Subject: Small positioning drive for press adjusting spindles

We supply adjusting units to builders of sheet-fed offset presses, who set register and printing pressure with them. We need a compact servo drive that turns one adjusting spindle a few turns at a time and reports where it stands. We expect to take 4,000 a year. Price matters, but so does reliability: think of a mid-priced industrial product.

At the shaft we need 2 N m continuously, 4 N m for a second or two to free a stiff spindle, 220 degrees a second, and eight turns each way from the middle. It must show position in steps of 0.1 degree or finer, and still know its turn if someone moves the spindle with the power off. The spindle locks itself. The shaft sees up to 100 N sideways at the middle of its flat, including a coupling of up to 2 kg.

The drive sits on a 70 mm square pad, held by four M4 screws that come through our plate on a 59 mm square. The shaft passes through a 30 mm hole. It is 10 mm in diameter, reaches 38 mm from the pad, and has a flat 23 mm long, 9 mm across. We have 120 mm behind the pad. Only the connector may overhang the pad, to 55 mm from the shaft's axis. Mass: under 0.7 kg.

The press gives 24 V DC, at most 2.5 A, through a four-pin A-coded M12 cable to IEC 61076-2-101: 24 V on pin 1, 0 V on 3, RS-485 (Modbus RTU) on 2 and 4. The air is warm and damp, with paper dust and oil mist, so we ask for IP54.

We understand that you have a general machine shop with sheet-metal work, assembly and testing, and regular suppliers for castings, mouldings, gears, heat treatment, plating, springs, rubber, electronics and catalogue parts.

**Design reasoning**

**Power first**

At 2 N m and 220 degrees a second (3.84 rad/s) the shaft gives 7.7 W. Four spur meshes should pass about 70 per cent, so the motor must give 11 W. A brushed 24 V motor of 12 W, 26 mm in diameter and 45 mm long, gives 0.014 N m at 8,000 rpm. That calls for a reduction of a little over 210.

A worm is the tempting alternative, because it holds its place. But the spindle already locks itself, and a worm drive at some 40 per cent would need 19 W. I stay with spur gears.

Three stages would need about 6 to 1 each. With a 12-tooth pinion of module 0.8, the last wheel would have 72 teeth and a centre distance of 33.6 mm. The pad's half-width is 35 mm, so the pinion would not fit inside a wall. Four stages do fit: 12 to 78, 14 to 46, and twice 12 to 38, or 214.2 to 1. That gives 0.014 × 214.2 × 0.7 = 2.1 N m and 224 degrees a second.

**Four stages on two axles**

The second stage has module 0.5 and 60 teeth in all, the third module 0.6 and 50. Both come to a centre distance of 15 mm, so the gears can climb back and forth between the same two axles. The last stage, module 0.8, has 20 mm to the output. The second axle stands 19.2 mm from the output, and its 5 mm sleeve clears the output wheel's tips by 1.0 mm.

The motor must not sit on the output axis, because I want the shaft's tail free for a sensor. It goes 17.5 mm above, with the potentiometer 18 mm below.

The motor bridge limits current to 1.85 A, about 0.04 N m at the rotor. The 4 N m peak then survives an efficiency as low as 47 per cent. The price is that a blocked shaft sees 0.04 × 214.2 × 0.7 = 6 N m for up to two seconds, so I size the gears for that. The last mesh carries 6 N m / 15.2 mm = 395 N. Over 8 mm of face, with a form factor of about 3.6, the root sees 395 / (8 × 0.8) × 3.6 = 220 MPa. The fourth pinion's thin rim makes it about 320. Case-hardened 16MnCr5 bears some 430, and I use it from the second wheel onward. A sudden stop adds the rotor's inertia, still to be worked out. The first wheel is brass and the second pinion phosphor bronze, since their loads are small.

Each compound gear is a pinion with a separate wheel pressed on its spigot. The spigot is smaller than the tooth roots, so the hob runs out over it. Pinions are shifted by +0.4 and wheels by -0.4, which avoids undercut at 12 teeth and keeps the centre distances standard.

**Knowing the turn with the power off**

A ten-turn potentiometer remembers its place without power. Geared 25 to 47, it makes 8.5 turns for the shaft's 16, which leaves 1.4 shaft turns before either stop. Read in 4,096 steps, though, it resolves only 1.65 degrees. A magnetic angle sensor resolves 360 / 4,096 = 0.088 degree but forgets whole turns. I use both: the potentiometer names the turn and a magnet in the shaft's tail gives the angle, free of gear backlash.

If the drive overruns, something must protect the potentiometer's stops. A wave washer presses the feedback wheel against a hub with 40 N. At a friction of 0.15 on two faces of about 6.3 mm mean radius, it slips at 0.076 N m. The potentiometer needs 0.01 and its stops bear 0.45.

**Shaft and bearings**

The shaft is stainless 303, turned from both ends and ground where bearings, seal and wheel sit. A 6800 bearing stands in the hub and a 688 in the motor plate, 45.1 mm apart. The 100 N side load acts 21.5 mm ahead of the front bearing and puts 148 N on it. A blocked gear adds 217 N, so the worst is 365 N in front and about 250 N behind. Static ratings are about 0.8 and 0.5 kN. The output wheel has a key as well as a press fit.

**A moulded case and a bored plate**

Aluminium housings with the same walls would weigh twice as much as glass-filled nylon and still need machining. At 4,000 a year two moulds are justified, so the case and hood are PA6-GF30. This asks for draft, cored bosses, and ribs in place of thick sections.

Moulded holes are not good enough for gear centres. The case's bearing, seal and axle-bush seats are therefore cut in one set-up after moulding. The bearing seat is 0.1 mm under the bearing's size, because nylon grows in warm, damp air.

The other ends of the axles, the rear bearing, motor and potentiometer share one plate of 6061 aluminium, 4.76 mm thick. It is laser-cut, then bored in one set-up. It stands on three steel posts, and two moulded pegs place it in the case.

**The electronics and the seam**

The control board, 37 × 61 mm, stands on four pillars behind the motor. It sets the hood's section: 45.2 × 69 mm at the foot. The sensor board, 10 mm high, fits the 11.4 mm gap between motor and potentiometer.

Motor, potentiometer, sensor and supply leads each end in their own socket on the control board. The supply leads are tied to a pillar, which takes any pull, and fold into an S long enough for the hood to lie beside the drive. No cable crosses a moving joint.

A die-cut NBR gasket closes the seam. Collars round the four hood screws stop the gap at 1.2 mm, so the 1.5 mm sheet is squeezed by a fifth. The M12 connector has an O-ring, and a lip seal behind the front bearing keeps the grease in.

**Assembly and service**

The gear train is built on the plate, front up, so each mesh can be tried in view. The case, with its bearing, seal, bushes and posts, is lowered over it and screwed to the plate. A shim and circlip hold the shaft from outside. Then come the sensor board, pillars and control board, and last the hood.

On the press, four M4 screws, the shaft's coupling and one plug free the drive. For repairs, four M3 screws free the hood and give access to the board.

**Against the brief**

- Torque: a peak of 4 N m is met on paper; 2.1 N m against 2, only 5 per cent in hand, isn't shown. Both rest on the assumed efficiency, and the continuous torque also on how hot the motor runs in its closed nylon housing; both are to be tested, and a miss needs a stronger motor.
- Speed: 224 against 220 degrees a second has only 2 per cent in hand, which half a volt lost on the board would take. Then the motor needs a faster winding; to be tested.
- Travel: eight turns each way, met.
- Position: steps of 0.088 degree, met. The turn is kept without power, unless the clutch has slipped. A question to the buyer: do the spindle's own stops hold it within 9.4 turns of the middle, where the clutch has no cause to slip?
- Side load: 100 N is met by the bearings, and by the shaft: about 60 MPa in the notched circlip groove against some 240. A 2 kg coupling uses 20 N of it.
- Space: met, with 107 mm behind the pad, the connector's mouth 47.7 mm from the axis, the body within 70 mm, and the hub 27 mm across in the 30 mm hole. The cable's plug reaches past 55 mm: does the buyer's limit include it?
- Mounting, shaft and M12 interfaces: met, with M4 on 59 mm, the shaft 10 mm thick and 38 mm out, its flat 23 mm long and 9 mm across, and the pins as asked. Modbus RTU is yet to be tried.
- Mass: estimated at 0.55 to 0.6 kg, to be weighed.
- Supply: 1.9 A at most against 2.5, met.
- IP54: to be tested. Where hood and case narrow beside the mounting screws, the squeezed strip is only about 1.1 mm wide. If it leaks, the hood's foot must widen. In front, dust meets the bearing's own seals first.
- Price: not costed. The moulds and hobbed gears suit 4,000 a year.
- Life: not shown. How often does the spindle move? Brushes and potentiometer must be tested for that.

Three weak spots stay open. Travel ends only in the controller; 1.4 turns past it the clutch slips, the two sensors disagree, and the drive asks for a new zero. With the power off, though, a slip of a whole shaft turn can escape them, and the drive then wakes with a wrong turn. Unless the spindle's stops prevent this, the feedback gears must span its whole travel. There is no brake, so the drive relies on the self-locking spindle. And the front bearing's grip depends on how much the nylon grows; its warm, damp fit must be worked out before release.

design.py (build123d, millimetres) builds the pieces and their assembly, and ends with product, the parts list, where each made piece names the folder of its shop programs. Its other words: bodies: what moves as one, the first standing still; joins: how the copies of a body hold; joints: a tree, each at 0 in the pose drawn; flexible: thin and springy; couples: gears, screws, belts and cables; cables: drawn only; order: each copy with the way it comes from, and how far; show: about six seconds of the product at work; stands: false if it is held, hung or bolted down; mounted: what a wall, door or bench holds; hosted: borne by the machine named in part_of; part_of: the larger machine; in_place: wound, tied or threaded where it sits; yearly: how many are made in a year; spec: the ratings, loads, sizes and flows of such a product; drives: what moves each axis; tools: tool points with their payload; tolerances: datums, sizes and fits that matter, by piece. Part 1 of 2:

FILE: design.py
"""Servo drive a geared 24 V positioning actuator for the adjusting spindles of an offset press.

Pieces are built with Z along the shaft, from the mounting face toward the hood; Y is up and the M12 plug is on -X.
"""
import math
from collections import namedtuple

from build123d import *


# Flange and ribbed face
FLANGE, FLANGE_T, FLANGE_R, RIM = 70, 4, 4, 2.2
BOLT_SQUARE = 59
CORNER_PAD, CORNER_PAD_R = 12, 3
ROUND_PAD_D, ROUND_PAD_CIRCLE, ROUND_PAD_ANGLE = 7, 55, 15
RIBS, RIB_T = 16, 1.8
HUB_D, HUB_RIB_D, HUB_FACE = 24, 27, -9
FLANGE_INSERT_D, INSERT_COLLAR_D, INSERT_COLLAR_T = 6.4, 8.6, 2
DRAFT, CORE_DRAFT, BLEND_R = 1, 0.5, 0.8

# Gear case
BODY, NOTCH, BODY_EDGE_R, MOUTH = FLANGE, 25, 1.8, 44.8
FLUTES, FLUTE_W, FLUTE_DEPTH, FLUTE_PITCH = 3, 5.5, 0.4, 14
WALL_INSET, ROOM_R, FLOOR = 3.2, 1.3, 6.5
LIP_T, LIP_BORE = 1.5, 16.6  # the hub's lip retains the front bearing
PAD_CORE_D, PAD_CORE_FLOOR = 3.4, 2.2
AXLE_BOSS_WALL, AXLE_BOSS_TOP, AXLE_SEAT_FLOOR, AXLE_CORE_FLOOR = 2, 11, 5.9, 5.3
SEAT_STOCK = 0.25  # the seats are cored with this stock a side
SCREW_X, SCREW_Y, SCREW_BOSS_R = 29.5, 19.3, 4.7
BOSS_CORE_D, BOSS_CORE_TOP, BOSS_WEB = 5.8, 26.5, 2.5  # the bosses are cored from both ends
POST_X, POST_L, POST_AF, POST_BOSS_D, POST_WEB = 17, 25, 5.5, 8.6, 1.8  # the posts that carry the motor plate
CASE_INSERT_D, CASE_INSERT_L = 4, 6  # heat-set insert M3 x 6
PEG_D, PEG_H, PEG_RELIEVED, PEG_RIB_W, PEG_RIB_L, PEG_RIB_TOP = 2.85, 2.8, 1.8, 3.8, 12, 38.7
PEGS = [(7, 28.5), (-10.5, -28.5)]

# Hood, gasket and label
HOOD_FOOT, HOOD_FLANGE_T, HOOD_NOTCH, HOOD_END = 46, 3.5, 23.2, 107
HOOD_W, HOOD_H, HOOD_R, HOOD_END_R, HOOD_DRAFT = 45.2, 69, 3, 2, 0.7
COVE_R, BOSS_BLEND_R = 2, 1.5
HOOD_WALL = 2.2
SPIGOT_PLAY, SPIGOT_T, SPIGOT_H = 0.2, 1.3, 1.9
STOP_D = 5  # collars round the case screws
GASKET_T, GASKET_INSET, GASKET_HOLE_D = 1.5, 1.2, 5.3  # free thickness, squeezed by a fifth in the seam
LABEL_W, LABEL_H, LABEL_T, LABEL_R, LABEL_Y, LABEL_Z = 13, 38, 0.2, 1, -2.5, 93.3

# M12 x 1 A-coded plug to IEC 61076-2-101
PLUG_Z, PLUG_BOSS_D, PLUG_FACE = 57.8, 25.6, 34.7
PLUG_FLANGE_D, PLUG_FLANGE_AF, PLUG_FLANGE_T, PLUG_L, PLUG_TURN = 23.5, 21, 1.5, 13, -37
PLUG_THREAD_D, PLUG_THREAD_L, PLUG_FLAT, PLUG_PLAY = 16, 9, 1.2, 0.1  # M16 x 1.5 with one flat
PLUG_NUT_D, PLUG_NUT_T, NUT_SLOT_W, NUT_SLOT_DEPTH, TUNNEL_D = 20, 3, 2, 1, 20.8  # its slotted ring nut
PLUG_D, PLUG_BORE, PLUG_MOUTH_D, PLUG_MOUTH_DEPTH = 12, 10, 8.6, 9
PLUG_PIN_CIRCLE, PLUG_PIN_D, PLUG_PIN_L, PLUG_TAIL = 5, 1, 21.5, 2
O_RING_BORE, O_RING_CORD, O_RING_GROOVE = 17, 1, 0.75

# Fits and screws
KNURL_BITE, RUN, LEAD_IN = 0.06, 0.03, 0.3
M2, M3, M4 = 2, 3, 4
M2_CLEAR, M3_CLEAR, M2_CLOSE, M3_CLOSE = 2.5, 3.4, 2.2, 3.2

# Motor plate
PLATE_FRONT, PLATE_T, PLATE_INSET, PLATE_EDGE_R, CROSS_R = 39, 4.76, 3.6, 1.5, 7
PLATE_BACK = PLATE_FRONT + PLATE_T
PLATE_SEAT_DEPTH, PLATE_WINDOW_D, POT_HOLE_D, POT_PIN_HOLE_D = 3.6, 13.5, 9.55, 2.5
PEG_HOLE_D, PEG_HOLE_DEPTH, PEG_DRILL_D, PEG_DRILL_DEPTH = 2.97, 2.9, 2.8, 3.4

# Ball bearings 6800 and 688: bore, outside, width, and the two diameters between which the seals lie
Bearing = namedtuple("Bearing", "bore outside width ring recess")
FRONT_BEARING, REAR_BEARING = Bearing(10, 19, 5, 12.9, 17.2), Bearing(8, 16, 5, 10.6, 14.2)
REAR_SEAT_D, END_PLAY = REAR_BEARING.outside - 0.015, 0.4  # the seat is 16 M6
FRONT_SEAT_D = FRONT_BEARING.outside - 0.1  # tight by as much as the nylon grows when it is warm and damp
FRONT_JOURNAL_D, REAR_JOURNAL_D = FRONT_BEARING.bore - 0.01, REAR_BEARING.bore - 0.01  # the middle of 10 g6 and 8 g6
FRONT_BEARING_Z = HUB_FACE + LIP_T
SNAP_T, SNAP_BORE, SNAP_GAP, SNAP_GROOVE_D, SNAP_GROOVE_W = 1, 16.2, 6, 20, 1.1  # snap ring for a 19 bore
SNAP_Z = FRONT_BEARING_Z + FRONT_BEARING.width
REAR_BEARING_Z = PLATE_FRONT + PLATE_SEAT_DEPTH - REAR_BEARING.width

# Output shaft
SHAFT_D, SHAFT_TIP, TIP_CHAMFER, FLAT_L, FLAT_DEPTH = 10, -38, 0.5, 23, 1
SHIM_D, SHIM_T = 16, 1.8  # DIN 988
CLIP_T, GROOVE_D, GROOVE_W = 1, 9.6, 1.1  # DIN 471 10 x 1
GROOVE_Z = FRONT_BEARING_Z - SHIM_T - GROOVE_W
SHOULDER_D, COLLAR_D, COLLAR_T, WAIST_D, SHAFT_TAIL = 12, 14, 3, 11, 44
SEAL_D, SEAL_W, SEAL_GAP, SEAL_GRIP = 19, 3, 1.5, 0.15  # shaft seal 12 x 19 x 3, oversize at rim and lip
SEAL_Z = SNAP_Z + SEAL_GAP
KEY_W, KEY_L, KEY_Z, KEYSEAT_DEPTH, KEYWAY_DEPTH = 4, 8, 15.5, 2.5, 1.8  # DIN 6885 A 4 x 4 x 8
MAGNET_D, MAGNET_T, MAGNET_POCKET_D = 6, 2.5, 6.1

# Axles: the pin, the bushes in its steel pinion, and the flanged bush that seats its front end in the case
Axle = namedtuple("Axle", "d bush_d bush_l seat_d")
MAIN_AXLE, SIDE_AXLE = Axle(4, 5, 6, 8), Axle(3, 4, 5, 6)
AXLE_L, AXLE_GRIP, SEAT_BUSH_L, SEAT_FLANGE, SEAT_GRIP = 37, 0.03, 6, 1, 0.03
SEAT_BUSH_TOP = AXLE_BOSS_TOP + SEAT_FLANGE
SEAT_BUSH_Z = SEAT_BUSH_TOP - SEAT_BUSH_L

# Gears: module, teeth, profile shift, face width, bore, and where the teeth begin
Gear = namedtuple("Gear", "module teeth shift width bore z")
PRESSURE_ANGLE, SHIFT, THINNING, LEAST_THINNING = 20, 0.4, 0.08, 0.04
MOTOR_SHAFT_D, POT_SHAFT_D = 2, 6.35
MOTOR_PINION = Gear(0.3, 12, SHIFT, 5, MOTOR_SHAFT_D, 32.3)
FIRST_WHEEL = Gear(0.3, 78, -SHIFT, 3, 6, 33.3)
SECOND_PINION = Gear(0.5, 14, SHIFT, 5.5, MAIN_AXLE.d + RUN, 27.8)
SECOND_WHEEL = Gear(0.5, 46, -SHIFT, 3.5, 6, 28.6)
THIRD_PINION = Gear(0.6, 12, SHIFT, 6.6, SIDE_AXLE.bush_d, 22)
THIRD_WHEEL = Gear(0.6, 38, -SHIFT, 5, 8, 22.3)
FOURTH_PINION = Gear(0.8, 12, SHIFT, 10.2, MAIN_AXLE.bush_d, 12.1)
OUTPUT_WHEEL = Gear(0.8, 38, -SHIFT, 8, 12, 12.8)
FEEDBACK_PINION = Gear(0.5, 25, 0, 4, 9, 28.8)
FEEDBACK_WHEEL = Gear(0.5, 47, 0, 3, 10, 29.3)
SECOND_SPIGOT, THIRD_SPIGOT, FOURTH_SPIGOT = 5.5, 3.9, 5.4
# The seats that wheels are pressed on: ground to IT5 for hard wheels, straight-knurled for soft ones
SECOND_SEAT_D, THIRD_SEAT_D, OUTPUT_SEAT_D = SECOND_WHEEL.bore + 0.02, THIRD_WHEEL.bore + 0.025, OUTPUT_WHEEL.bore + 0.025
FIRST_SEAT_D, FEEDBACK_SEAT_D = FIRST_WHEEL.bore + KNURL_BITE, FEEDBACK_PINION.bore + KNURL_BITE
RELIEF_D, RELIEF_L = 4.2, 3.2
OUTPUT_HUB_D, OUTPUT_HUB_L = 22, 3
SLEEVE_D, SLEEVE_BORE, FRONT_SLEEVE_L, REAR_SLEEVE_L = 5, 3.1, 9.8, 6.2
WHEEL_SEAT_Z = OUTPUT_WHEEL.z - OUTPUT_HUB_L

# Slip clutch of the feedback wheel: it gives at 0.05 to 0.1 N m; the potentiometer needs 0.01, and its stops bear 0.45
CLUTCH_HUB_D, CLUTCH_HUB_L, CLUTCH_END, SET_SCREW_L = 15, 6, 0.8, 4
WAVE_D, WAVE_BORE, WAVE_GAP, WAVE_SQUEEZE, CLUTCH_SHIM_T = 15, 10.5, 0.6, 0.2, 0.5
CLUTCH_JOURNAL_D, CLUTCH_Z = FEEDBACK_WHEEL.bore - 0.04, FEEDBACK_WHEEL.z - CLUTCH_HUB_L
CLUTCH_GROOVE = CLUTCH_HUB_L + FEEDBACK_WHEEL.width + WAVE_GAP + CLUTCH_SHIM_T + CLIP_T - GROOVE_W
CLUTCH_L = CLUTCH_GROOVE + GROOVE_W + CLUTCH_END

# Motor and ten-turn potentiometer
MOTOR_D, MOTOR_L, MOTOR_Y, MOTOR_SHAFT_L = 26, 45, 17.5, 11.7
MOTOR_PILOT_D, MOTOR_PILOT_PLAY, MOTOR_PILOT_L, MOTOR_SCREW_SPAN, MOTOR_THREAD_L = 10, 0.02, 1.5, 17, 4
ROTOR_D, ROTOR_L, ROTOR_Z = 21, 33, 6
POT_D, POT_L, POT_SHAFT_L, POT_PIN_X = 22.2, 18.6, 20.6, -8.5
POT_BUSH_D, POT_BUSH_L, POT_PITCH, POT_NUT_AF, POT_NUT_T = 9.525, 7.9, 0.794, 12.7, 2.4  # 3/8-32 UNEF
POT_WASHER_D, POT_WASHER_T = 12.7, 0.5
WIPER_D, WIPER_L, WIPER_Z, LUG_H = 15, 12, 2.5, 3
MOTOR_LUGS, POT_LUGS = [(3, -9), (-3, -9)], [(5, -6), (0, -6), (-5, -6)]

# Boards, their sockets (JST XH and PH) and the leads
BOARD_W, BOARD_H, BOARD_T, BOARD_R = 37, 61, 1.6, 2
PILLAR_X, PILLAR_Y, PILLAR_L, PILLAR_AF, PILLAR_STUD, PILLAR_THREAD_L = 14.5, 26.5, 55, 5, 6, 8
BOARD_FRONT = PLATE_BACK + PILLAR_L
SENSOR_W, SENSOR_H, SENSOR_T, SENSOR_R, SENSOR_DROP = 37, 10, 1, 1, 1
SENSOR_SCREW_X, SPACER_D, SPACER_L = 15, 4, 3
SENSOR_FRONT = PLATE_BACK + SPACER_L
SENSOR_PADS, SENSOR_PAD_HOLE = [(-10, y) for y in (2, 0, -2, -4)], 0.8
Socket = namedtuple("Socket", "ways pitch end depth offset height mated hole x y")
XH, PH = (2.5, 2.45, 5.75, 0.525, 7, 9.8, 0.95), (2, 1.95, 4.5, 0.55, 6, 8, 0.75)
SUPPLY_SOCKET, MOTOR_SOCKET = Socket(4, *XH, 10, 0), Socket(2, *PH, -9, -7)
SENSOR_SOCKET, POT_SOCKET = Socket(4, *PH, -11, -18), Socket(3, *PH, -4, -26)
SOCKET_WALL, SOCKET_FLOOR, SOCKET_KEY = 0.5, 1.5, 1.6
CATCH, CATCH_H, CATCH_DROP = 0.3, 1, 1
POWER_LEAD_D, SIGNAL_LEAD_D, LOOM_PITCH = 1.2, 0.9, 1.3
TIE_W, TIE_T, TIE_HEAD, TIE_Z, TIE_REACH = 2.5, 1, 4, 80, 4.4

# Ratings at the output shaft, geared 214 to 1
TURNS_EACH_WAY, RATED_NM, PEAK_NM, DEGREES_A_SECOND, RADIAL_N = 8, 2, 4, 220, 100


def centre_distance(pinion, wheel):
    return pinion.module * (pinion.teeth + wheel.teeth) / 2


def tip_diameter(gear):
    return gear.module * (gear.teeth + 2 + 2 * gear.shift)


def thinning(gear):
    return max(THINNING * gear.module, LEAST_THINNING)


def polar(radius, angle):
    return radius * math.cos(angle), radius * math.sin(angle)


def axle_place(radius, neighbour, distance):
    """The point at radius from the output and at distance from a neighbouring axis, clockwise of it."""
    reach = math.hypot(*neighbour)
    swing = math.acos((radius**2 + reach**2 - distance**2) / (2 * radius * reach))
    return polar(radius, math.atan2(neighbour[1], neighbour[0]) - swing)


def four(x, y):
    return [(x, y), (-x, y), (-x, -y), (x, -y)]


# Axes and hole patterns
OUTPUT, MOTOR = (0, 0), (0, MOTOR_Y)
POT = (0, -centre_distance(FEEDBACK_PINION, FEEDBACK_WHEEL))
AXLE_B_RADIUS = 19.2
AXLE_A = axle_place(centre_distance(FOURTH_PINION, OUTPUT_WHEEL), MOTOR, centre_distance(MOTOR_PINION, FIRST_WHEEL))
AXLE_B = axle_place(AXLE_B_RADIUS, AXLE_A, centre_distance(SECOND_PINION, SECOND_WHEEL))
BOLTS, CASE_SCREWS, PILLARS = four(BOLT_SQUARE / 2, BOLT_SQUARE / 2), four(SCREW_X, SCREW_Y), four(PILLAR_X, PILLAR_Y)
PLATE_SCREWS = four(POST_X, SCREW_Y)[1:]  # the gears take the fourth corner
POST_Z = PLATE_FRONT - POST_L
CASE_INSERTS = [(screw, MOUTH, BOSS_CORE_TOP + BOSS_WEB) for screw in CASE_SCREWS] + [(screw, POST_Z, FLOOR) for screw in PLATE_SCREWS]
ROUND_PADS = [polar(ROUND_PAD_CIRCLE / 2, math.radians(ROUND_PAD_ANGLE + half)) for half in (0, 180)]
MOTOR_SCREWS = [(side * MOTOR_SCREW_SPAN / 2, MOTOR_Y) for side in (-1, 1)]
SENSOR_SCREWS = [(side * SENSOR_SCREW_X, 0) for side in (-1, 1)]
PLUG_PINS = [polar(PLUG_PIN_CIRCLE / 2, math.radians(135 + 90 * pin)) for pin in range(4)]  # pins 1 to 4, seen from outside
AXLES = [(MAIN_AXLE, AXLE_A), (SIDE_AXLE, AXLE_B)]
POT_PIN = (POT_PIN_X, POT[1])
TIED_PILLAR = (-PILLAR_X, -PILLAR_Y)
SPIGOT_INSET = WALL_INSET + SPIGOT_PLAY
NUT_FACE = BODY / 2 - SPIGOT_INSET - SPIGOT_T - 0.2

UP, DOWN = (Align.CENTER, Align.CENTER, Align.MIN), (Align.CENTER, Align.CENTER, Align.MAX)


# Shared sketches and features

def notched_corners(side, notch, edge_r):
    """A square, notched round the four mounting bolts, as corners (x, y, radius)."""
    corners = [(side, notch, edge_r), (notch, notch, BOLT_SQUARE / 2 - notch), (notch, side, edge_r)]
    for _ in range(3):
        corners += [(-y, x, r) for x, y, r in corners[-3:]]
    return corners


def case_corners(inset, edge_r):
    return notched_corners(BODY / 2 - inset, NOTCH - inset, edge_r)


def cross_corners(inset, edge_r):
    """The cross that the screw bosses leave free in the case's mouth."""
    side, arm_x, arm_y = BODY / 2 - inset, NOTCH - inset, SCREW_Y - SCREW_BOSS_R + WALL_INSET - inset
    quarter = [(side, arm_y, edge_r), (arm_x, arm_y, CROSS_R), (arm_x, side, edge_r)]
    half = quarter + [(-x, y, r) for x, y, r in reversed(quarter)]
    return half + [(-x, -y, r) for x, y, r in half]


def rounded_polygon(corners):
    with BuildSketch() as outline:
        Polygon(*[(x, y) for x, y, _ in corners], align=None)
        for x, y, radius in corners:
            fillet(outline.vertices().sort_by_distance((x, y, 0))[0], radius)
    return outline.sketch


def case_outline(inset, edge_r):
    return rounded_polygon(case_corners(inset, edge_r))


def face_pocket_outline():
    """The sunk field of the mounting face, inside the rim and the corner pads."""
    side, pad = FLANGE / 2 - RIM, FLANGE / 2 - CORNER_PAD
    corners = [(side, pad, 0.6), (pad, pad, CORNER_PAD_R), (pad, side, 0.6)]
    for _ in range(3):
        corners += [(-y, x, r) for x, y, r in corners[-3:]]
    return rounded_polygon(corners)


def oblong(width, height, radius=0):
    with BuildSketch() as outline:
        Rectangle(width, height)
        if radius:
            fillet(outline.vertices(), radius)
    return outline.sketch


def disc(diameter):
    with BuildSketch() as outline:
        Circle(diameter / 2)
    return outline.sketch


def hexagon(across_flats):
    with BuildSketch() as outline:
        RegularPolygon(across_flats / 2, 6, major_radius=False)
    return outline.sketch


def drafted(outline, start, end, angle=DRAFT):
    """A moulded prism that has this outline at height start and narrows toward end."""
    pull = Plane.XY if end > start else Plane.YX
    with BuildPart() as prism:
        extrude(outline, amount=abs(end - start), dir=pull.z_dir)
        draft(prism.faces().filter_by(Plane.XY, reverse=True), pull, angle)
    return Pos(0, 0, start) * prism.part


def half_section(points):
    """The half section (radius, z) of a round piece."""
    with BuildSketch(Plane.XZ) as outline:
        Polygon(*points, align=None)
    return outline.sketch


def tooth_outline(gear):
    """Involute teeth, thinned for backlash, with one tooth on +X."""
    pressure = math.radians(PRESSURE_ANGLE)
    pitch_r, tip_r = gear.module * gear.teeth / 2, tip_diameter(gear) / 2
    base_r, root_r = pitch_r * math.cos(pressure), tip_r - 2.25 * gear.module
    thickness = gear.module * (math.pi / 2 + 2 * gear.shift * math.tan(pressure)) - thinning(gear)

    def half_angle(radius):
        roll = math.acos(min(base_r / radius, 1))
        return thickness / (2 * pitch_r) + math.tan(pressure) - pressure - math.tan(roll) + roll

    radii = [root_r + (tip_r - root_r) * step / 6 for step in range(7)]
    pitch = 2 * math.pi / gear.teeth
    with BuildSketch() as outline:
        with BuildLine():
            for tooth in range(gear.teeth):
                rising = [polar(r, tooth * pitch - half_angle(r)) for r in radii]
                falling = [polar(r, tooth * pitch + half_angle(r)) for r in reversed(radii)]
                Spline(*rising)
                Line(rising[-1], falling[0])
                Spline(*falling)
                Line(falling[-1], polar(root_r, (tooth + 1) * pitch - half_angle(root_r)))
        make_face()
    return outline.sketch


def socket_pins(socket):
    """Where a socket's pins lie on the control board, from pin 1."""
    return [(socket.x + (pin - (socket.ways - 1) / 2) * socket.pitch, socket.y) for pin in range(socket.ways)]


# Housing

def case_skin():
    with BuildPart() as skin:
        add(drafted(oblong(FLANGE, FLANGE, FLANGE_R), FLANGE_T, 0))
        add(drafted(face_pocket_outline(), 0, FLANGE_T), mode=Mode.SUBTRACT)
        add(drafted(case_outline(0, BODY_EDGE_R), FLANGE_T, MOUTH))
        # Three shallow flutes run along each side, from the face to the mouth.
        for end in (0, MOUTH):
            flute = drafted(oblong(2 * FLUTE_DEPTH, FLUTE_W), FLANGE_T, end, -DRAFT)
            with PolarLocations(BODY / 2, 4), GridLocations(0, FLUTE_PITCH, 1, FLUTES):
                add(flute, mode=Mode.SUBTRACT)
        add(drafted(disc(HUB_D), FLANGE_T, HUB_FACE))
        with PolarLocations(0, RIBS // 2, angular_range=180):
            add(drafted(oblong(HUB_RIB_D, RIB_T), FLANGE_T, HUB_FACE))
        for rib in range(RIBS // 2):
            angle = rib * 360 / RIBS
            lean = max(map(abs, polar(1, math.radians(angle))))
            span = (FLANGE - 2 * CORNER_PAD + CORNER_PAD_R if angle % 90 == 45 else FLANGE - RIM) / lean
            add(drafted(oblong(span, RIB_T), FLANGE_T, 0), rotation=(0, 0, angle))
        with Locations(*ROUND_PADS):
            add(drafted(disc(ROUND_PAD_D), FLANGE_T, 0))
    return skin.part


def case_moulding():
    """The gear case as it leaves the mould."""
    cored_r, mouth_r, seal_end = FRONT_SEAT_D / 2 - SEAT_STOCK, SEAL_D / 2 + LEAD_IN, SEAL_Z + SEAL_W
    peg_line = math.degrees(math.atan2(PEGS[0][1] - PEGS[1][1], PEGS[0][0] - PEGS[1][0]))
    with BuildPart() as case:
        add(case_skin())
        add(gear_room(), mode=Mode.SUBTRACT)
        # The mouth has a lead-in for the motor plate.
        add(drafted(rounded_polygon(cross_corners(WALL_INSET - LEAD_IN, ROOM_R)), MOUTH, MOUTH - 1.5, 20), mode=Mode.SUBTRACT)
        revolve(half_section([(0, HUB_FACE), (LIP_BORE / 2, HUB_FACE), (LIP_BORE / 2, FRONT_BEARING_Z), (cored_r, FRONT_BEARING_Z),
                              (cored_r + 0.1, seal_end), (mouth_r, seal_end + 1), (mouth_r + 0.1, FLOOR), (0, FLOOR)]),
                Axis.Z, mode=Mode.SUBTRACT)
        for axle, centre in AXLES:
            cored_d = axle.seat_d - 2 * SEAT_STOCK
            with Locations(centre):
                add(drafted(disc(axle.seat_d + 2 * AXLE_BOSS_WALL), FLOOR, AXLE_BOSS_TOP))
                with Locations((0, 0, AXLE_BOSS_TOP)):
                    CounterSinkHole(cored_d / 2, axle.seat_d / 2 + LEAD_IN, AXLE_BOSS_TOP - AXLE_CORE_FLOOR, 90)
        # Two pegs locate the motor plate; the second is relieved along the line between them.
        for (x, y), width in zip(PEGS, (PEG_D, PEG_RELIEVED)):
            with Locations(Location((x, y, PEG_RIB_TOP), peg_line)):
                add(peg(width))
        for centre, top, bottom in CASE_INSERTS:
            with Locations((*centre, top)):
                Cylinder(CASE_INSERT_D / 2, CASE_INSERT_L, align=DOWN, mode=Mode.SUBTRACT)
                add(drafted(disc(CASE_INSERT_D), -CASE_INSERT_L, bottom - top, CORE_DRAFT), mode=Mode.SUBTRACT)
        with Locations(*CASE_SCREWS):
            add(drafted(disc(BOSS_CORE_D), FLANGE_T, BOSS_CORE_TOP), mode=Mode.SUBTRACT)
        with Locations(*ROUND_PADS):
            add(drafted(disc(PAD_CORE_D), FLOOR, PAD_CORE_FLOOR), mode=Mode.SUBTRACT)
        with Locations(*BOLTS):
            Cylinder(FLANGE_INSERT_D / 2, FLANGE_T, align=UP, mode=Mode.SUBTRACT)
    return case.part


def make_gear_case():
    """The seats of bearing, snap ring, seal and axle bushes are cut in one set-up."""
    with BuildPart() as case:
        add(case_moulding())
        for diameter, start, end in [(FRONT_SEAT_D, FRONT_BEARING_Z, SNAP_Z), (SNAP_GROOVE_D, SNAP_Z, SNAP_Z + SNAP_GROOVE_W),
                                     (SEAL_D, SNAP_Z, FLOOR)]:
            with Locations((0, 0, start)):
                Cylinder(diameter / 2, end - start, align=UP, mode=Mode.SUBTRACT)
        for axle, centre in AXLES:
            with Locations((*centre, AXLE_SEAT_FLOOR)):
                Cylinder((axle.seat_d - SEAT_GRIP) / 2, SEAT_BUSH_L, align=UP, mode=Mode.SUBTRACT)
    return case.part


def gear_room():
    with BuildPart() as room:
        add(drafted(case_outline(WALL_INSET, ROOM_R), MOUTH, FLOOR, CORE_DRAFT))
        fillet(room.edges().group_by(Axis.Z)[0], BLEND_R)
        # Each case screw's boss runs out into the corner beside it; webs tie the posts' bosses to them.
        with Locations(*four(SCREW_X + SCREW_BOSS_R, SCREW_Y + SCREW_BOSS_R)):
            add(drafted(oblong(4 * SCREW_BOSS_R, 4 * SCREW_BOSS_R, SCREW_BOSS_R), FLOOR, MOUTH, CORE_DRAFT), mode=Mode.SUBTRACT)
        with Locations(*PLATE_SCREWS):
            add(drafted(disc(POST_BOSS_D), FLOOR, POST_Z), mode=Mode.SUBTRACT)
        with Locations(*[(math.copysign((POST_X + SCREW_X) / 2, x), y) for x, y in PLATE_SCREWS]):
            add(drafted(oblong(SCREW_X - POST_X, POST_WEB), FLOOR, POST_Z - 1), mode=Mode.SUBTRACT)
        with Locations(*[(x, y + math.copysign((PEG_RIB_L - PEG_RIB_W) / 2, y)) for x, y in PEGS]):
            add(drafted(oblong(PEG_RIB_W, PEG_RIB_L, 1.7), FLOOR, PEG_RIB_TOP, CORE_DRAFT), mode=Mode.SUBTRACT)
    return room.part


def peg(width):
    with BuildPart() as pin:
        Cylinder(PEG_D / 2, PEG_H, align=UP)
        chamfer(pin.edges().sort_by(Axis.Z)[-1], 0.5)
        Box(width, 2 * PEG_D, PEG_H, align=UP, mode=Mode.INTERSECT)
    return pin.part


def arch(diameter, depth):
    """The plug's boss or the tunnel in it, seen from the side: round, with flanks that run down to the hood's foot."""
    radius = diameter / 2
    foot = radius + (PLUG_Z - HOOD_FOOT) * math.tan(math.radians(DRAFT))
    with BuildSketch(Plane.YZ.offset(-depth)) as outline:
        with BuildLine():
            Polyline((-radius, PLUG_Z), (-foot, HOOD_FOOT), (foot, HOOD_FOOT), (radius, PLUG_Z))
            ThreePointArc((radius, PLUG_Z), (0, PLUG_Z + radius), (-radius, PLUG_Z))
        make_face()
    return outline.sketch


def plug_hole_outline():
    """A D-hole: its flat sets the plug's coding key and takes the torque of the cable's coupling nut."""
    with BuildSketch(Plane.YZ.offset(-PLUG_FACE)) as outline, Locations((0, PLUG_Z)):
        Circle(PLUG_THREAD_D / 2 + PLUG_PLAY)
        with Locations((0, PLUG_FLAT - PLUG_PLAY)):
            Rectangle(2 * PLUG_THREAD_D, PLUG_THREAD_D, mode=Mode.INTERSECT)
    return outline.sketch


def hood_skin():
    with BuildPart() as skin:
        add(drafted(oblong(HOOD_W, HOOD_H, HOOD_R), HOOD_FOOT, HOOD_END, HOOD_DRAFT))
        fillet(skin.edges().group_by(Axis.Z)[-1], HOOD_END_R)
        foot = rounded_polygon(notched_corners(HOOD_H / 2, HOOD_NOTCH, HOOD_R))
        add(drafted(foot, HOOD_FOOT, HOOD_FOOT + HOOD_FLANGE_T, HOOD_DRAFT))
        extrude(arch(PLUG_BOSS_D, PLUG_FACE), amount=PLUG_FACE, dir=(1, 0, 0))
        # Blends run where the boss and the foot meet the side walls.
        fillet(skin.edges().sort_by_distance((-HOOD_W / 2, 0, PLUG_Z + PLUG_BOSS_D / 2))[0], BOSS_BLEND_R)
        for side in (1, -1):
            with BuildSketch(Plane.XZ) as cove:
                with Locations((side * (HOOD_W / 2 - 0.1 + COVE_R), HOOD_FOOT + HOOD_FLANGE_T + COVE_R - 0.05)):
                    Rectangle(COVE_R + 0.5, COVE_R + 0.5, align=(Align.MAX if side > 0 else Align.MIN, Align.MAX))
                    Circle(COVE_R, mode=Mode.SUBTRACT)
            extrude(cove.sketch, amount=HOOD_NOTCH, both=True)
    return skin.part


def hood_room():
    """The hood's inside, with the tunnel in which a pin spanner turns the plug's ring nut."""
    with BuildPart() as room:
        add(drafted(oblong(HOOD_W - 2 * HOOD_WALL, HOOD_H - 2 * HOOD_WALL, HOOD_END_R), HOOD_FOOT, HOOD_END - HOOD_WALL))
        fillet(room.edges().group_by(Axis.Z)[-1], BLEND_R)
        extrude(arch(TUNNEL_D, NUT_FACE), amount=NUT_FACE, dir=(1, 0, 0))
    return room.part


def hood_spigot():
    """Two lips that carry the gasket and enter the case."""
    with BuildPart() as spigot:
        add(drafted(rounded_polygon(cross_corners(SPIGOT_INSET, BLEND_R)), HOOD_FOOT, HOOD_FOOT - SPIGOT_H, 3))
        add(drafted(oblong(BODY - 2 * (SPIGOT_INSET + SPIGOT_T), BODY), HOOD_FOOT - SPIGOT_H, HOOD_FOOT), mode=Mode.SUBTRACT)
    return spigot.part


def make_hood():
    with BuildPart() as hood:
        add(hood_skin())
        add(hood_room(), mode=Mode.SUBTRACT)
        add(hood_spigot())
        # The screws clamp through collars, which set the gasket's squeeze; the gasket runs all round each.
        with Locations(*CASE_SCREWS):
            add(drafted(disc(STOP_D), HOOD_FOOT, MOUTH))
            Cylinder(M3_CLEAR / 2, HOOD_END, align=UP, mode=Mode.SUBTRACT)
        extrude(plug_hole_outline(), amount=PLUG_FACE - NUT_FACE, dir=(1, 0, 0), mode=Mode.SUBTRACT)
    return hood.part


def make_gasket():
    with BuildPart() as gasket:
        extrude(case_outline(GASKET_INSET, BODY_EDGE_R), amount=GASKET_T)
        extrude(rounded_polygon(cross_corners(SPIGOT_INSET, BLEND_R)), amount=GASKET_T, mode=Mode.SUBTRACT)
        with Locations(*CASE_SCREWS):
            Hole(GASKET_HOLE_D / 2)
    return gasket.part


def make_label():
    with BuildPart() as label:
        extrude(oblong(LABEL_W, LABEL_H, LABEL_R), amount=LABEL_T)
    return label.part


def make_motor_plate():
    with BuildPart() as plate:
        extrude(rounded_polygon(cross_corners(PLATE_INSET, PLATE_EDGE_R)), amount=PLATE_T)
        for diameter, places in [(M3_CLEAR, PLATE_SCREWS), (M2_CLEAR, MOTOR_SCREWS), (M3, PILLARS), (M2, SENSOR_SCREWS),
                                 (MOTOR_PILOT_D, [MOTOR]), (POT_HOLE_D, [POT]), (POT_PIN_HOLE_D, [POT_PIN]),
                                 (PLATE_WINDOW_D, [OUTPUT])]:
            with Locations(*places):
                Hole(diameter / 2)
        # Pegs, axles and the 688 bearing enter from the front.
        for diameter, depth, places in [(PEG_HOLE_D, PEG_HOLE_DEPTH, PEGS), (PEG_DRILL_D, PEG_DRILL_DEPTH, PEGS),
                                        *[(axle.d - AXLE_GRIP, PLATE_T, [centre]) for axle, centre in AXLES],
                                        (REAR_SEAT_D, PLATE_SEAT_DEPTH, [OUTPUT])]:
            with Locations(*places):
                Cylinder(diameter / 2, depth, align=UP, mode=Mode.SUBTRACT)
                Cone(diameter / 2 + LEAD_IN, diameter / 2, LEAD_IN, align=UP, mode=Mode.SUBTRACT)
    return plate.part


# Shaft and gears

def shaft_profile():
    """The output shaft's outline (radius, z) from tip to tail, without the circlip groove."""
    shaft, shoulder, collar, waist = FRONT_JOURNAL_D / 2, SHOULDER_D / 2, COLLAR_D / 2, WAIST_D / 2
    shoulder_z, collar_z = FRONT_BEARING_Z + FRONT_BEARING.width, WHEEL_SEAT_Z - COLLAR_T
    points = [(shaft - TIP_CHAMFER, SHAFT_TIP), (shaft, SHAFT_TIP + TIP_CHAMFER), (shaft, shoulder_z),
              (shoulder - LEAD_IN, shoulder_z), (shoulder, shoulder_z + 2 * LEAD_IN), (shoulder, collar_z),
              (collar, collar_z), (collar, WHEEL_SEAT_Z)]
    for radius, end in [(OUTPUT_SEAT_D / 2, OUTPUT_WHEEL.z + OUTPUT_WHEEL.width + LEAD_IN),
                        (waist, FEEDBACK_PINION.z), (FEEDBACK_SEAT_D / 2, REAR_BEARING_Z - END_PLAY),
                        (REAR_JOURNAL_D / 2, SHAFT_TAIL)]:
        points += [(radius, points[-1][1]), (radius, end - LEAD_IN), (radius - LEAD_IN / 2, end)]
    return points


def key_outline():
    with BuildSketch(Plane.YZ.offset(OUTPUT_WHEEL.bore / 2 - KEYSEAT_DEPTH)) as outline, Locations((0, KEY_Z)):
        SlotOverall(KEY_L, KEY_W, rotation=90)
    return outline.sketch


def make_output_shaft():
    with BuildPart() as shaft:
        revolve(half_section([(0, SHAFT_TIP), *shaft_profile(), (0, SHAFT_TAIL)]), Axis.Z)
        with BuildSketch(Plane.XY.offset(GROOVE_Z)):
            Circle(SHAFT_D)
            Circle(GROOVE_D / 2, mode=Mode.SUBTRACT)
        extrude(amount=GROOVE_W, mode=Mode.SUBTRACT)
        with Locations((SHAFT_D / 2, 0, SHAFT_TIP)):
            Box(2 * FLAT_DEPTH, SHAFT_D, FLAT_L, align=UP, mode=Mode.SUBTRACT)
        extrude(key_outline(), amount=KEY_W, mode=Mode.SUBTRACT)
        with Locations((0, 0, SHAFT_TAIL)):
            Hole(MAGNET_POCKET_D / 2, MAGNET_T)
    return shaft.part


def toothed(gear, hub_d=0, hub_l=0):
    """A gear standing on z = 0 with a hub or spigot above its teeth; the bore's lead-in is at the top."""
    top = gear.width + hub_l
    with BuildPart() as part:
        extrude(tooth_outline(gear), amount=gear.width)
        if hub_l:
            with Locations((0, 0, gear.width)):
                Cylinder(hub_d / 2, hub_l, align=UP)
            chamfer(part.edges().sort_by(Axis.Z)[-1], LEAD_IN)
        with Locations((0, 0, top)):
            CounterSinkHole(gear.bore / 2, gear.bore / 2 + LEAD_IN, counter_sink_angle=90)
    return part.part


def make_motor_pinion():
    return toothed(MOTOR_PINION)


def make_first_wheel():
    return toothed(FIRST_WHEEL)


def make_second_pinion():
    with BuildPart() as pinion:
        add(toothed(SECOND_PINION, FIRST_SEAT_D, SECOND_SPIGOT))
        # The bore is relieved where the wheel's press fit closes it.
        with Locations((0, 0, SECOND_PINION.width)):
            Cylinder(RELIEF_D / 2, RELIEF_L, align=UP, mode=Mode.SUBTRACT)
    return pinion.part


def make_second_wheel():
    return toothed(SECOND_WHEEL)


def make_third_pinion():
    return toothed(THIRD_PINION, SECOND_SEAT_D, THIRD_SPIGOT)


def make_third_wheel():
    return toothed(THIRD_WHEEL)


def make_fourth_pinion():
    return toothed(FOURTH_PINION, THIRD_SEAT_D, FOURTH_SPIGOT)


def make_output_wheel():
    with BuildPart() as wheel:
        add(toothed(OUTPUT_WHEEL, OUTPUT_HUB_D, OUTPUT_HUB_L))
        Box(OUTPUT_WHEEL.bore / 2 + KEYWAY_DEPTH, KEY_W, OUTPUT_WHEEL.width + OUTPUT_HUB_L,
            align=(Align.MIN, Align.CENTER, Align.MIN), mode=Mode.SUBTRACT)
    return wheel.part


def make_feedback_pinion():
    return toothed(FEEDBACK_PINION)


def make_feedback_wheel():
    return toothed(FEEDBACK_WHEEL)


def make_clutch_hub():
    """The feedback wheel turns on its journal, and a wave washer presses it against the shoulder."""
    with BuildPart() as hub:
        Cylinder(CLUTCH_HUB_D / 2, CLUTCH_HUB_L, align=UP)
        Cylinder(CLUTCH_JOURNAL_D / 2, CLUTCH_L, align=UP)
        chamfer(hub.edges().sort_by(Axis.Z)[-1], LEAD_IN / 2)
        with Locations((0, 0, CLUTCH_GROOVE)):
            add(ring(CLUTCH_HUB_D, GROOVE_D, GROOVE_W), mode=Mode.SUBTRACT)
        with Locations((0, 0, CLUTCH_L)):
            CounterSinkHole((POT_SHAFT_D + RUN) / 2, (POT_SHAFT_D + RUN) / 2 + LEAD_IN, counter_sink_angle=90)
        with BuildSketch(Plane.YZ), Locations((0, CLUTCH_HUB_L / 2)):
            Circle(M3 / 2)
        extrude(amount=CLUTCH_HUB_D, mode=Mode.SUBTRACT)
    return hub.part


def ring(outside, bore, length):
    with BuildPart() as part:
        Cylinder(outside / 2, length, align=UP)
        Hole(bore / 2)
    return part.part


def make_front_sleeve():
    return ring(SLEEVE_D, SLEEVE_BORE, FRONT_SLEEVE_L)


def make_rear_sleeve():
    return ring(SLEEVE_D, SLEEVE_BORE, REAR_SLEEVE_L)


# Boards

def make_control_board():
    with BuildPart() as board:
        extrude(oblong(BOARD_W, BOARD_H, BOARD_R), amount=BOARD_T)
        with Locations(*PILLARS):
            Hole(M3_CLOSE / 2)
        for socket in (SUPPLY_SOCKET, MOTOR_SOCKET, POT_SOCKET, SENSOR_SOCKET):
            with Locations(*socket_pins(socket)):
                Hole(socket.hole / 2)
    return board.part


def make_sensor_board():
    with BuildPart() as board:
        with BuildSketch(), Locations((0, -SENSOR_DROP)):
            RectangleRounded(SENSOR_W, SENSOR_H, SENSOR_R)
        extrude(amount=SENSOR_T)
        with Locations(*SENSOR_SCREWS):
            Hole(M2_CLOSE / 2)
        with Locations(*SENSOR_PADS):
            Hole(SENSOR_PAD_HOLE / 2)
    return board.part


# Bought parts

def make_motor():
    # Magnets, brushes and bearings are part of the solid can
    with BuildPart() as motor:
        Cylinder(MOTOR_D / 2, MOTOR_L, align=UP)
        chamfer(motor.edges().filter_by(GeomType.CIRCLE), 0.5)
        Cylinder((MOTOR_PILOT_D - MOTOR_PILOT_PLAY) / 2, MOTOR_PILOT_L, align=DOWN)
        chamfer(motor.edges().sort_by(Axis.Z)[0], LEAD_IN)
        Hole((MOTOR_SHAFT_D + RUN) / 2, MOTOR_L - 1)
        with Locations((0, 0, ROTOR_Z - 0.1)):
            Cylinder(ROTOR_D / 2 + 0.3, ROTOR_L + 0.2, align=UP, mode=Mode.SUBTRACT)
        with GridLocations(MOTOR_SCREW_SPAN, 0, 2, 1):
            Cylinder(M2 / 2, MOTOR_THREAD_L, align=UP, mode=Mode.SUBTRACT)
        with Locations((0, 0, MOTOR_L)), Locations(*MOTOR_LUGS):
            Box(2, 0.5, LUG_H, align=UP)
    return motor.part


def make_motor_rotor():
    with BuildPart() as rotor:
        Cylinder(MOTOR_SHAFT_D / 2, MOTOR_SHAFT_L, align=DOWN)
        chamfer(rotor.edges().sort_by(Axis.Z)[0], 0.2)
        Cylinder(MOTOR_SHAFT_D / 2, MOTOR_L - 2, align=UP)
        with Locations((0, 0, MOTOR_PINION.z - PLATE_BACK)):
            Cylinder((MOTOR_SHAFT_D + KNURL_BITE) / 2, MOTOR_PINION.width, align=UP)  # the knurl is drawn plain
        with Locations((0, 0, ROTOR_Z)):
            Cylinder(ROTOR_D / 2, ROTOR_L, align=UP)
    return rotor.part


def make_potentiometer():
    # The plastic housing, the winding and the brass bush are one solid
    with BuildPart() as pot:
        Cylinder(POT_D / 2, POT_L, align=UP)
        fillet(pot.edges().sort_by(Axis.Z)[-1], 1)
        Cylinder(POT_BUSH_D / 2, POT_BUSH_L, align=DOWN)
        Hole((POT_SHAFT_D + RUN) / 2, POT_L - 2)
        with Locations((0, 0, WIPER_Z - 0.1)):
            Cylinder(WIPER_D / 2 + 0.3, WIPER_L + 0.2, align=UP, mode=Mode.SUBTRACT)
        with Locations((POT_PIN_X, 0)):
            Cylinder(POT_PIN_HOLE_D / 2 - 0.2, 1.5, align=DOWN)
        with Locations((0, 0, POT_L)), Locations(*POT_LUGS):
            Box(2, 0.5, LUG_H, align=UP)
    return pot.part


def make_potentiometer_shaft():
    with BuildPart() as shaft:
        Cylinder(POT_SHAFT_D / 2, POT_SHAFT_L, align=DOWN)
        chamfer(shaft.edges().sort_by(Axis.Z)[0], LEAD_IN)
        Cylinder(POT_SHAFT_D / 2, POT_L - 2.5, align=UP)
        with Locations((0, 0, WIPER_Z)):
            Cylinder(WIPER_D / 2, WIPER_L, align=UP)
    return shaft.part


def make_m12_plug():
    with BuildPart() as plug:
        with BuildSketch():
            Circle(PLUG_FLANGE_D / 2)
            Rectangle(PLUG_FLANGE_AF, PLUG_FLANGE_D, rotation=PLUG_TURN, mode=Mode.INTERSECT)
        extrude(amount=PLUG_FLANGE_T)
        Cylinder(PLUG_D / 2, PLUG_L, align=UP)
        chamfer(plug.edges().sort_by(Axis.Z)[-1], 0.5)
        for crest in range(3, PLUG_L - 1):
            revolve(half_section([(PLUG_D / 2, crest), (PLUG_D / 2 - 0.1, crest + 0.45), (PLUG_D / 2, crest + 0.9)]),
                    Axis.Z, mode=Mode.SUBTRACT)  # the coupling thread as shallow rings
        with BuildSketch():
            Circle(PLUG_THREAD_D / 2)
            with Locations((PLUG_FLAT, 0)):
                Rectangle(PLUG_THREAD_D, 2 * PLUG_THREAD_D, mode=Mode.INTERSECT)
        extrude(amount=-PLUG_THREAD_L)
        add(ring(O_RING_BORE + 3 * O_RING_CORD, O_RING_BORE, O_RING_GROOVE), mode=Mode.SUBTRACT)
        Hole(PLUG_BORE / 2)
        add(ring(PLUG_D, PLUG_MOUTH_D, PLUG_FLANGE_T))
    return plug.part


def make_m12_insulator():
    with BuildPart() as insulator:
        Cylinder(PLUG_BORE / 2, PLUG_L, align=UP)
        Cylinder(PLUG_BORE / 2, PLUG_THREAD_L, align=DOWN)
        with BuildSketch(Plane.XY.offset(PLUG_L)):
            Circle(PLUG_MOUTH_D / 2)
            with Locations((-PLUG_MOUTH_D / 2, 0)):
                Circle(0.8, mode=Mode.SUBTRACT)  # coding key, between pins 1 and 2
        extrude(amount=-PLUG_MOUTH_DEPTH, mode=Mode.SUBTRACT)
        with Locations(*PLUG_PINS):
            Hole((PLUG_PIN_D - 0.09) / 2)
        add(ring(PLUG_D, PLUG_MOUTH_D, PLUG_FLANGE_T), mode=Mode.SUBTRACT)
    return insulator.part


def make_o_ring():
    with BuildPart() as seal:
        Torus((O_RING_BORE + O_RING_CORD) / 2, O_RING_CORD / 2)
    return seal.part


def make_shaft_seal():
    outside, lip = SEAL_D / 2 + SEAL_GRIP, SHOULDER_D / 2 - SEAL_GRIP
    with BuildPart() as seal:
        revolve(half_section([(outside, 0), (outside, SEAL_W), (outside - 1, SEAL_W), (outside - 1, 1), (lip + 1.4, 1),
                              (lip + 0.7, SEAL_W - 0.3), (lip, SEAL_W - 0.6), (lip + 0.8, 0)]), Axis.Z)
    return seal.part


def make_nut(across_flats, thread, thickness):
    with BuildPart() as nut:
        extrude(hexagon(across_flats), amount=thickness)
        Hole(thread / 2)
    return nut.part


def make_ring_nut():
    with BuildPart() as nut:
        add(ring(PLUG_NUT_D, PLUG_THREAD_D, PLUG_NUT_T))
        Box(NUT_SLOT_W, 2 * PLUG_NUT_D, NUT_SLOT_DEPTH, align=UP, mode=Mode.SUBTRACT)
    return nut.part


def make_flange_insert():
    with BuildPart() as insert:
        Cylinder(FLANGE_INSERT_D / 2, FLANGE_T, align=UP)  # the knurl, 0.4 over the hole, is left off
        with Locations((0, 0, FLANGE_T)):
            Cylinder(INSERT_COLLAR_D / 2, INSERT_COLLAR_T, align=UP)
        Hole(M4 / 2)
        Cone(M4 / 2 + 0.5, M4 / 2, 0.5, align=UP, mode=Mode.SUBTRACT)
    return insert.part


def make_case_insert():
    with BuildPart() as insert:
        Cylinder(CASE_INSERT_D / 2, CASE_INSERT_L, align=DOWN)
        Hole(M3 / 2)
    return insert.part


def make_inner_ring(bearing):
    return ring(bearing.ring, bearing.bore, bearing.width)


def make_outer_ring(bearing):
    """The outer ring with its balls and sunk seals."""
    with BuildPart() as outer:
        add(ring(bearing.outside, bearing.recess, bearing.width))
        with Locations((0, 0, 0.3)):
            add(ring(bearing.outside, bearing.ring + 0.06, bearing.width - 0.6))
    return outer.part


def make_circlip():
    with BuildPart() as clip:
        with BuildSketch():
            with Locations((-0.4, 0)):
                Circle(GROOVE_D / 2 + 1.4)
            with Locations((6.3, 0)), GridLocations(0, 3.8, 1, 2):
                Circle(1.6)
                Circle(0.75, mode=Mode.SUBTRACT)
            Circle(GROOVE_D / 2, mode=Mode.SUBTRACT)
            Rectangle(SHAFT_D, 0.8, align=(Align.MIN, Align.CENTER), mode=Mode.SUBTRACT)
        extrude(amount=CLIP_T)
    return clip.part


def make_snap_ring():
    with BuildPart() as snap:
        add(ring(SNAP_GROOVE_D, SNAP_BORE, SNAP_T))
        Box(SNAP_GROOVE_D, SNAP_GAP, SNAP_T, align=(Align.MIN, Align.CENTER, Align.MIN), mode=Mode.SUBTRACT)
    return snap.part


def make_wave_washer():
    # The waves are drawn as a plain ring that reaches into wheel and shim
    return ring(WAVE_D, WAVE_BORE, WAVE_GAP + WAVE_SQUEEZE)


def make_cable_tie():
    """It lies round a pillar, on the origin, and the supply leads beside it."""
    with BuildPart() as tie:
        for grown, mode in ((TIE_T, Mode.ADD), (0, Mode.SUBTRACT)):
            with BuildSketch():
                add(hexagon(PILLAR_AF + 2 * grown))
                with Locations((TIE_REACH, 0)):
                    Rectangle(2 * (LOOM_PITCH + grown), 2 * (LOOM_PITCH + grown))
                make_hull()
            extrude(amount=TIE_W, mode=mode)
        with Locations((0, PILLAR_AF / 2)):
            Box(TIE_HEAD, TIE_HEAD, TIE_W, align=(Align.CENTER, Align.MIN, Align.MIN))
    return tie.part


def make_key():
    with BuildPart() as key:
        extrude(key_outline(), amount=KEY_W)
    return key.part


def make_pin(diameter, length):
    with BuildPart() as pin:
        Cylinder(diameter / 2, length, align=UP)
        chamfer(pin.edges().filter_by(GeomType.CIRCLE), LEAD_IN)
    return pin.part


def make_bush(bore, outside, length, edge):
    """The bore is that which the fitting mandrel leaves."""
    with BuildPart() as bush:
        Cylinder((outside + RUN) / 2, length, align=UP)
        Hole((bore + RUN) / 2)
        chamfer(bush.edges().filter_by(GeomType.CIRCLE), edge)
    return bush.part


def make_seat_bush(axle):
    with BuildPart() as bush:
        add(make_bush(axle.d, axle.seat_d, SEAT_BUSH_L, LEAD_IN))
        with Locations((0, 0, SEAT_BUSH_L - SEAT_FLANGE)):
            add(ring(axle.seat_d + 2 * SEAT_FLANGE, axle.seat_d - SEAT_FLANGE, SEAT_FLANGE))
    return bush.part


def make_standoff(across_flats, length):
    with BuildPart() as standoff:
        extrude(hexagon(across_flats), amount=length)
        Cylinder(M3 / 2, PILLAR_STUD, align=DOWN)
        with Locations((0, 0, length)):
            Hole(M3 / 2, PILLAR_THREAD_L)
    return standoff.part


def make_cap_screw(thread, length):
    head_d, key = {M2: (3.8, 1.5), M3: (5.5, 2.5)}[thread]  # ISO 4762
    with BuildPart() as screw:
        Cylinder(head_d / 2, thread, align=UP)
        Cylinder(thread / 2, length, align=DOWN)
        ends = screw.edges().sort_by(Axis.Z)
        chamfer([ends[0], ends[-1]], thread / 10)
        with BuildSketch(Plane.XY.offset(thread)):
            add(hexagon(key))
        extrude(amount=-0.55 * thread, mode=Mode.SUBTRACT)
    return screw.part


def make_set_screw():
    with BuildPart() as screw:
        Cylinder(M3 / 2, SET_SCREW_L, align=DOWN)
        chamfer(screw.edges().sort_by(Axis.Z)[0], 0.36)
        extrude(hexagon(1.5), amount=-1.5, mode=Mode.SUBTRACT)
    return screw.part


def socket_width(socket):
    return (socket.ways - 1) * socket.pitch + 2 * socket.end


def socket_mouth(socket, play=0):
    """The opening of a board socket, with its key slot."""
    with BuildSketch(Plane.XY.offset(SOCKET_FLOOR)) as outline, Locations((0, -socket.offset)):
        Rectangle(socket_width(socket) - 2 * SOCKET_WALL - play, socket.depth - 2 * SOCKET_WALL - play)
        Rectangle(SOCKET_KEY - play, socket.depth / 2, align=(Align.CENTER, Align.MIN))
    return outline.sketch


def make_socket(socket):
    with BuildPart() as header:
        with Locations((0, -socket.offset)):
            Box(socket_width(socket), socket.depth, socket.height, align=UP)
        extrude(socket_mouth(socket), amount=socket.height, mode=Mode.SUBTRACT)
        with Locations((0, -socket.offset, socket.height - CATCH_DROP)):
            Box(socket_width(socket), SOCKET_KEY + 0.2, CATCH_H + 0.2, align=DOWN, mode=Mode.SUBTRACT)
        with GridLocations(socket.pitch, 0, socket.ways, 1):
            Cylinder(socket.hole / 2 - 0.05, 3.4, align=DOWN)
    return header.part


def make_lead_plug(socket):
    wall, top = socket_width(socket) / 2 - SOCKET_WALL, socket.height - CATCH_DROP
    with BuildPart() as plug:
        extrude(socket_mouth(socket, 0.1), amount=socket.height - SOCKET_FLOOR)
        with BuildSketch(Plane.XZ.offset(socket.offset)):
            Polygon((-wall, top - CATCH_H), (wall, top - CATCH_H), (wall + CATCH, top), (-wall - CATCH, top), align=None)
        extrude(amount=SOCKET_KEY / 2, both=True)
        with Locations((0, -socket.offset, socket.height)):
            Box(socket_width(socket), socket.depth, socket.mated - socket.height, align=UP)
    return plug.part



FRAME = Location(Plane(origin=(0, 0, FLANGE / 2), x_dir=(0, 1, 0), z_dir=(1, 0, 0)))
FRONT, BACK, PLUG_SIDE = [-1, 0, 0], [1, 0, 0], [0, -1, 0]
FLAT_UP, CLIP_TURN, SET_SCREW_DOWN = 90, 65, -90


def at(centre, z, turn=0):
    return FRAME * Location((*centre, z), turn)


def flipped(centre, z, turn=0):
    """As at, with the piece's +Z toward the shaft's tip."""
    return at(centre, z, turn) * Rotation(180, 0, 0)


def on_side(depth, y, z, lean=0):
    """On the plug's side of the hood, with the piece's +Z outward."""
    return FRAME * Location((-depth, y, z), (0, lean - 90, 0))


def point(centre, z):
    return [z, centre[0], centre[1] + FLANGE / 2]


def meshed(gear, centre, mate, mate_centre, mate_turn=0):
    """The turn that puts a gear's gaps opposite its mate's teeth."""
    line = math.degrees(math.atan2(centre[1] - mate_centre[1], centre[0] - mate_centre[0]))
    return line + 180 + (180 - (mate_turn - line) * mate.teeth) / gear.teeth


def wheel_place(gear, centre, turn):
    """Wheels go on with the lead-in of their bore first."""
    return flipped(centre, gear.z + gear.width, turn)


def bush_places(pinion, spigot, axle, centre):
    return [at(centre, pinion.z), at(centre, pinion.z + pinion.width + spigot - axle.bush_l)]


def socket_place(socket):
    return flipped((-socket.x, socket.y), BOARD_FRONT, 180)


if __name__ == "__main__":
    flange_insert, case_insert, circlip = make_flange_insert(), make_case_insert(), make_circlip()
    pillar, post = make_standoff(PILLAR_AF, PILLAR_L), make_standoff(POST_AF, POST_L)
    main_bush, bush = (make_bush(axle.d, axle.bush_d, axle.bush_l, 0.1) for axle, _ in AXLES)
    contact, spacer = make_pin(PLUG_PIN_D, PLUG_PIN_L), ring(SPACER_D, M2_CLOSE, SPACER_L)
    case_screw, board_screw, small_screw = make_cap_screw(M3, 10), make_cap_screw(M3, 6), make_cap_screw(M2, 8)
    fourth_turn = meshed(FOURTH_PINION, AXLE_A, OUTPUT_WHEEL, OUTPUT, FLAT_UP)
    third_turn = meshed(THIRD_WHEEL, AXLE_A, THIRD_PINION, AXLE_B)
    second_turn = meshed(SECOND_WHEEL, AXLE_B, SECOND_PINION, AXLE_A)
    first_turn = meshed(FIRST_WHEEL, AXLE_A, MOTOR_PINION, MOTOR)
    feedback_turn = meshed(FEEDBACK_PINION, OUTPUT, FEEDBACK_WHEEL, POT, SET_SCREW_DOWN)
    set_screw_place = at(POT, CLUTCH_Z + CLUTCH_HUB_L / 2, SET_SCREW_DOWN) * Location((POT_SHAFT_D / 2 + SET_SCREW_L, 0, 0), (0, 90, 0))
    wave_z = FEEDBACK_WHEEL.z + FEEDBACK_WHEEL.width

    label_depth = HOOD_W / 2 - (LABEL_Z - HOOD_FOOT) * math.tan(math.radians(HOOD_DRAFT))

    assembly = Compound(children=[
        FRAME * make_gear_case(),  # Gear case-1
        FRAME * make_hood(),  # Hood-1
        at(OUTPUT, (MOUTH + HOOD_FOOT - GASKET_T) / 2) * make_gasket(),  # Gasket-1
        on_side(label_depth, LABEL_Y, LABEL_Z, HOOD_DRAFT) * make_label(),  # Label-1
        at(OUTPUT, PLATE_FRONT) * make_motor_plate(),  # Motor plate-1
        *[at(bolt, 0) * flange_insert for bolt in BOLTS],  # Flange insert
        *[at(centre, top) * case_insert for centre, top, _ in CASE_INSERTS],  # Case insert
        *[at(screw, POST_Z) * post for screw in PLATE_SCREWS],  # Plate post, thread lock
        *[at(screw, PLATE_BACK) * case_screw for screw in PLATE_SCREWS],  # Plate screw, thread lock
        *[at(screw, HOOD_FOOT + HOOD_FLANGE_T) * case_screw for screw in CASE_SCREWS],  # Case screw, thread lock

        at(OUTPUT, 0, FLAT_UP) * make_output_shaft(),  # Output shaft-1
        at(OUTPUT, 0, FLAT_UP) * make_key(),  # Key-1
        wheel_place(OUTPUT_WHEEL, OUTPUT, FLAT_UP) * make_output_wheel(),  # Output wheel-1
        wheel_place(FEEDBACK_PINION, OUTPUT, feedback_turn) * make_feedback_pinion(),  # Feedback pinion-1
        at(OUTPUT, SHAFT_TAIL - MAGNET_T) * make_pin(MAGNET_D, MAGNET_T),  # Encoder magnet-1
        at(OUTPUT, FRONT_BEARING_Z) * make_inner_ring(FRONT_BEARING),  # Front bearing inner ring-1
        at(OUTPUT, FRONT_BEARING_Z) * make_outer_ring(FRONT_BEARING),  # Front bearing outer ring-1
        at(OUTPUT, REAR_BEARING_Z) * make_inner_ring(REAR_BEARING),  # Rear bearing inner ring-1
        at(OUTPUT, REAR_BEARING_Z) * make_outer_ring(REAR_BEARING),  # Rear bearing outer ring-1
        at(OUTPUT, FRONT_BEARING_Z - SHIM_T) * ring(SHIM_D, SHAFT_D + 0.1, SHIM_T),  # Shim-1
        at(OUTPUT, SNAP_Z) * make_snap_ring(),  # Snap ring-1
        at(OUTPUT, SEAL_Z) * make_shaft_seal(),  # Shaft seal-1
        at(OUTPUT, GROOVE_Z + GROOVE_W - CLIP_T, CLIP_TURN) * circlip,  # Circlip-1

        at(AXLE_A, PLATE_BACK - AXLE_L) * make_pin(MAIN_AXLE.d, AXLE_L),  # Main axle-1
        at(AXLE_B, PLATE_BACK - AXLE_L) * make_pin(SIDE_AXLE.d, AXLE_L),  # Axle-1
        at(AXLE_A, SEAT_BUSH_Z) * make_seat_bush(MAIN_AXLE),  # Main seat bush-1
        at(AXLE_B, SEAT_BUSH_Z) * make_seat_bush(SIDE_AXLE),  # Seat bush-1
        at(AXLE_A, FOURTH_PINION.z, fourth_turn) * make_fourth_pinion(),  # Fourth pinion-1
        *[place * main_bush for place in bush_places(FOURTH_PINION, FOURTH_SPIGOT, MAIN_AXLE, AXLE_A)],  # Main bush
        wheel_place(THIRD_WHEEL, AXLE_A, third_turn) * make_third_wheel(),  # Third wheel-1
        at(AXLE_B, THIRD_PINION.z) * make_third_pinion(),  # Third pinion-1
        *[place * bush for place in bush_places(THIRD_PINION, THIRD_SPIGOT, SIDE_AXLE, AXLE_B)],  # Bush
        wheel_place(SECOND_WHEEL, AXLE_B, second_turn) * make_second_wheel(),  # Second wheel-1
        at(AXLE_A, SECOND_PINION.z) * make_second_pinion(),  # Second pinion-1
        wheel_place(FIRST_WHEEL, AXLE_A, first_turn) * make_first_wheel(),  # First wheel-1
        at(AXLE_B, SEAT_BUSH_TOP) * make_front_sleeve(),  # Front sleeve-1
        at(AXLE_B, PLATE_FRONT - REAR_SLEEVE_L) * make_rear_sleeve(),  # Rear sleeve-1

        at(MOTOR, PLATE_BACK) * make_motor(),  # Motor-1
        at(MOTOR, PLATE_BACK) * make_motor_rotor(),  # Motor rotor-1
        at(MOTOR, MOTOR_PINION.z) * make_motor_pinion(),  # Motor pinion-1
        *[flipped(screw, PLATE_FRONT) * small_screw for screw in MOTOR_SCREWS],  # Motor screw, thread lock
        at(POT, PLATE_BACK) * make_potentiometer(),  # Potentiometer-1
        at(POT, PLATE_BACK) * make_potentiometer_shaft(),  # Potentiometer shaft-1
        flipped(POT, PLATE_FRONT) * ring(POT_WASHER_D, POT_BUSH_D + 0.2, POT_WASHER_T),  # Lock washer-1
        flipped(POT, PLATE_FRONT - POT_WASHER_T) * make_nut(POT_NUT_AF, POT_BUSH_D, POT_NUT_T),  # Potentiometer nut-1
        wheel_place(FEEDBACK_WHEEL, POT, SET_SCREW_DOWN) * make_feedback_wheel(),  # Feedback wheel-1
        at(POT, CLUTCH_Z, SET_SCREW_DOWN) * make_clutch_hub(),  # Clutch hub-1
        at(POT, wave_z - WAVE_SQUEEZE / 2) * make_wave_washer(),  # Wave washer-1
        at(POT, wave_z + WAVE_GAP) * ring(SHIM_D, SHAFT_D + 0.1, CLUTCH_SHIM_T),  # Clutch shim-1
        at(POT, wave_z + WAVE_GAP + CLUTCH_SHIM_T) * circlip,  # Circlip-2
        set_screw_place * make_set_screw(),  # Set screw, thread lock-1

        flipped(OUTPUT, SENSOR_FRONT + SENSOR_T, 180) * make_sensor_board(),  # Sensor board-1
        *[at(screw, PLATE_BACK) * spacer for screw in SENSOR_SCREWS],  # Sensor spacer
        *[at(screw, SENSOR_FRONT + SENSOR_T) * small_screw for screw in SENSOR_SCREWS],  # Sensor screw, thread lock
        flipped(OUTPUT, BOARD_FRONT + BOARD_T, 180) * make_control_board(),  # Control board-1
        *[at(centre, PLATE_BACK) * pillar for centre in PILLARS],  # Pillar, thread lock
        *[at(centre, BOARD_FRONT + BOARD_T) * board_screw for centre in PILLARS],  # Board screw, thread lock
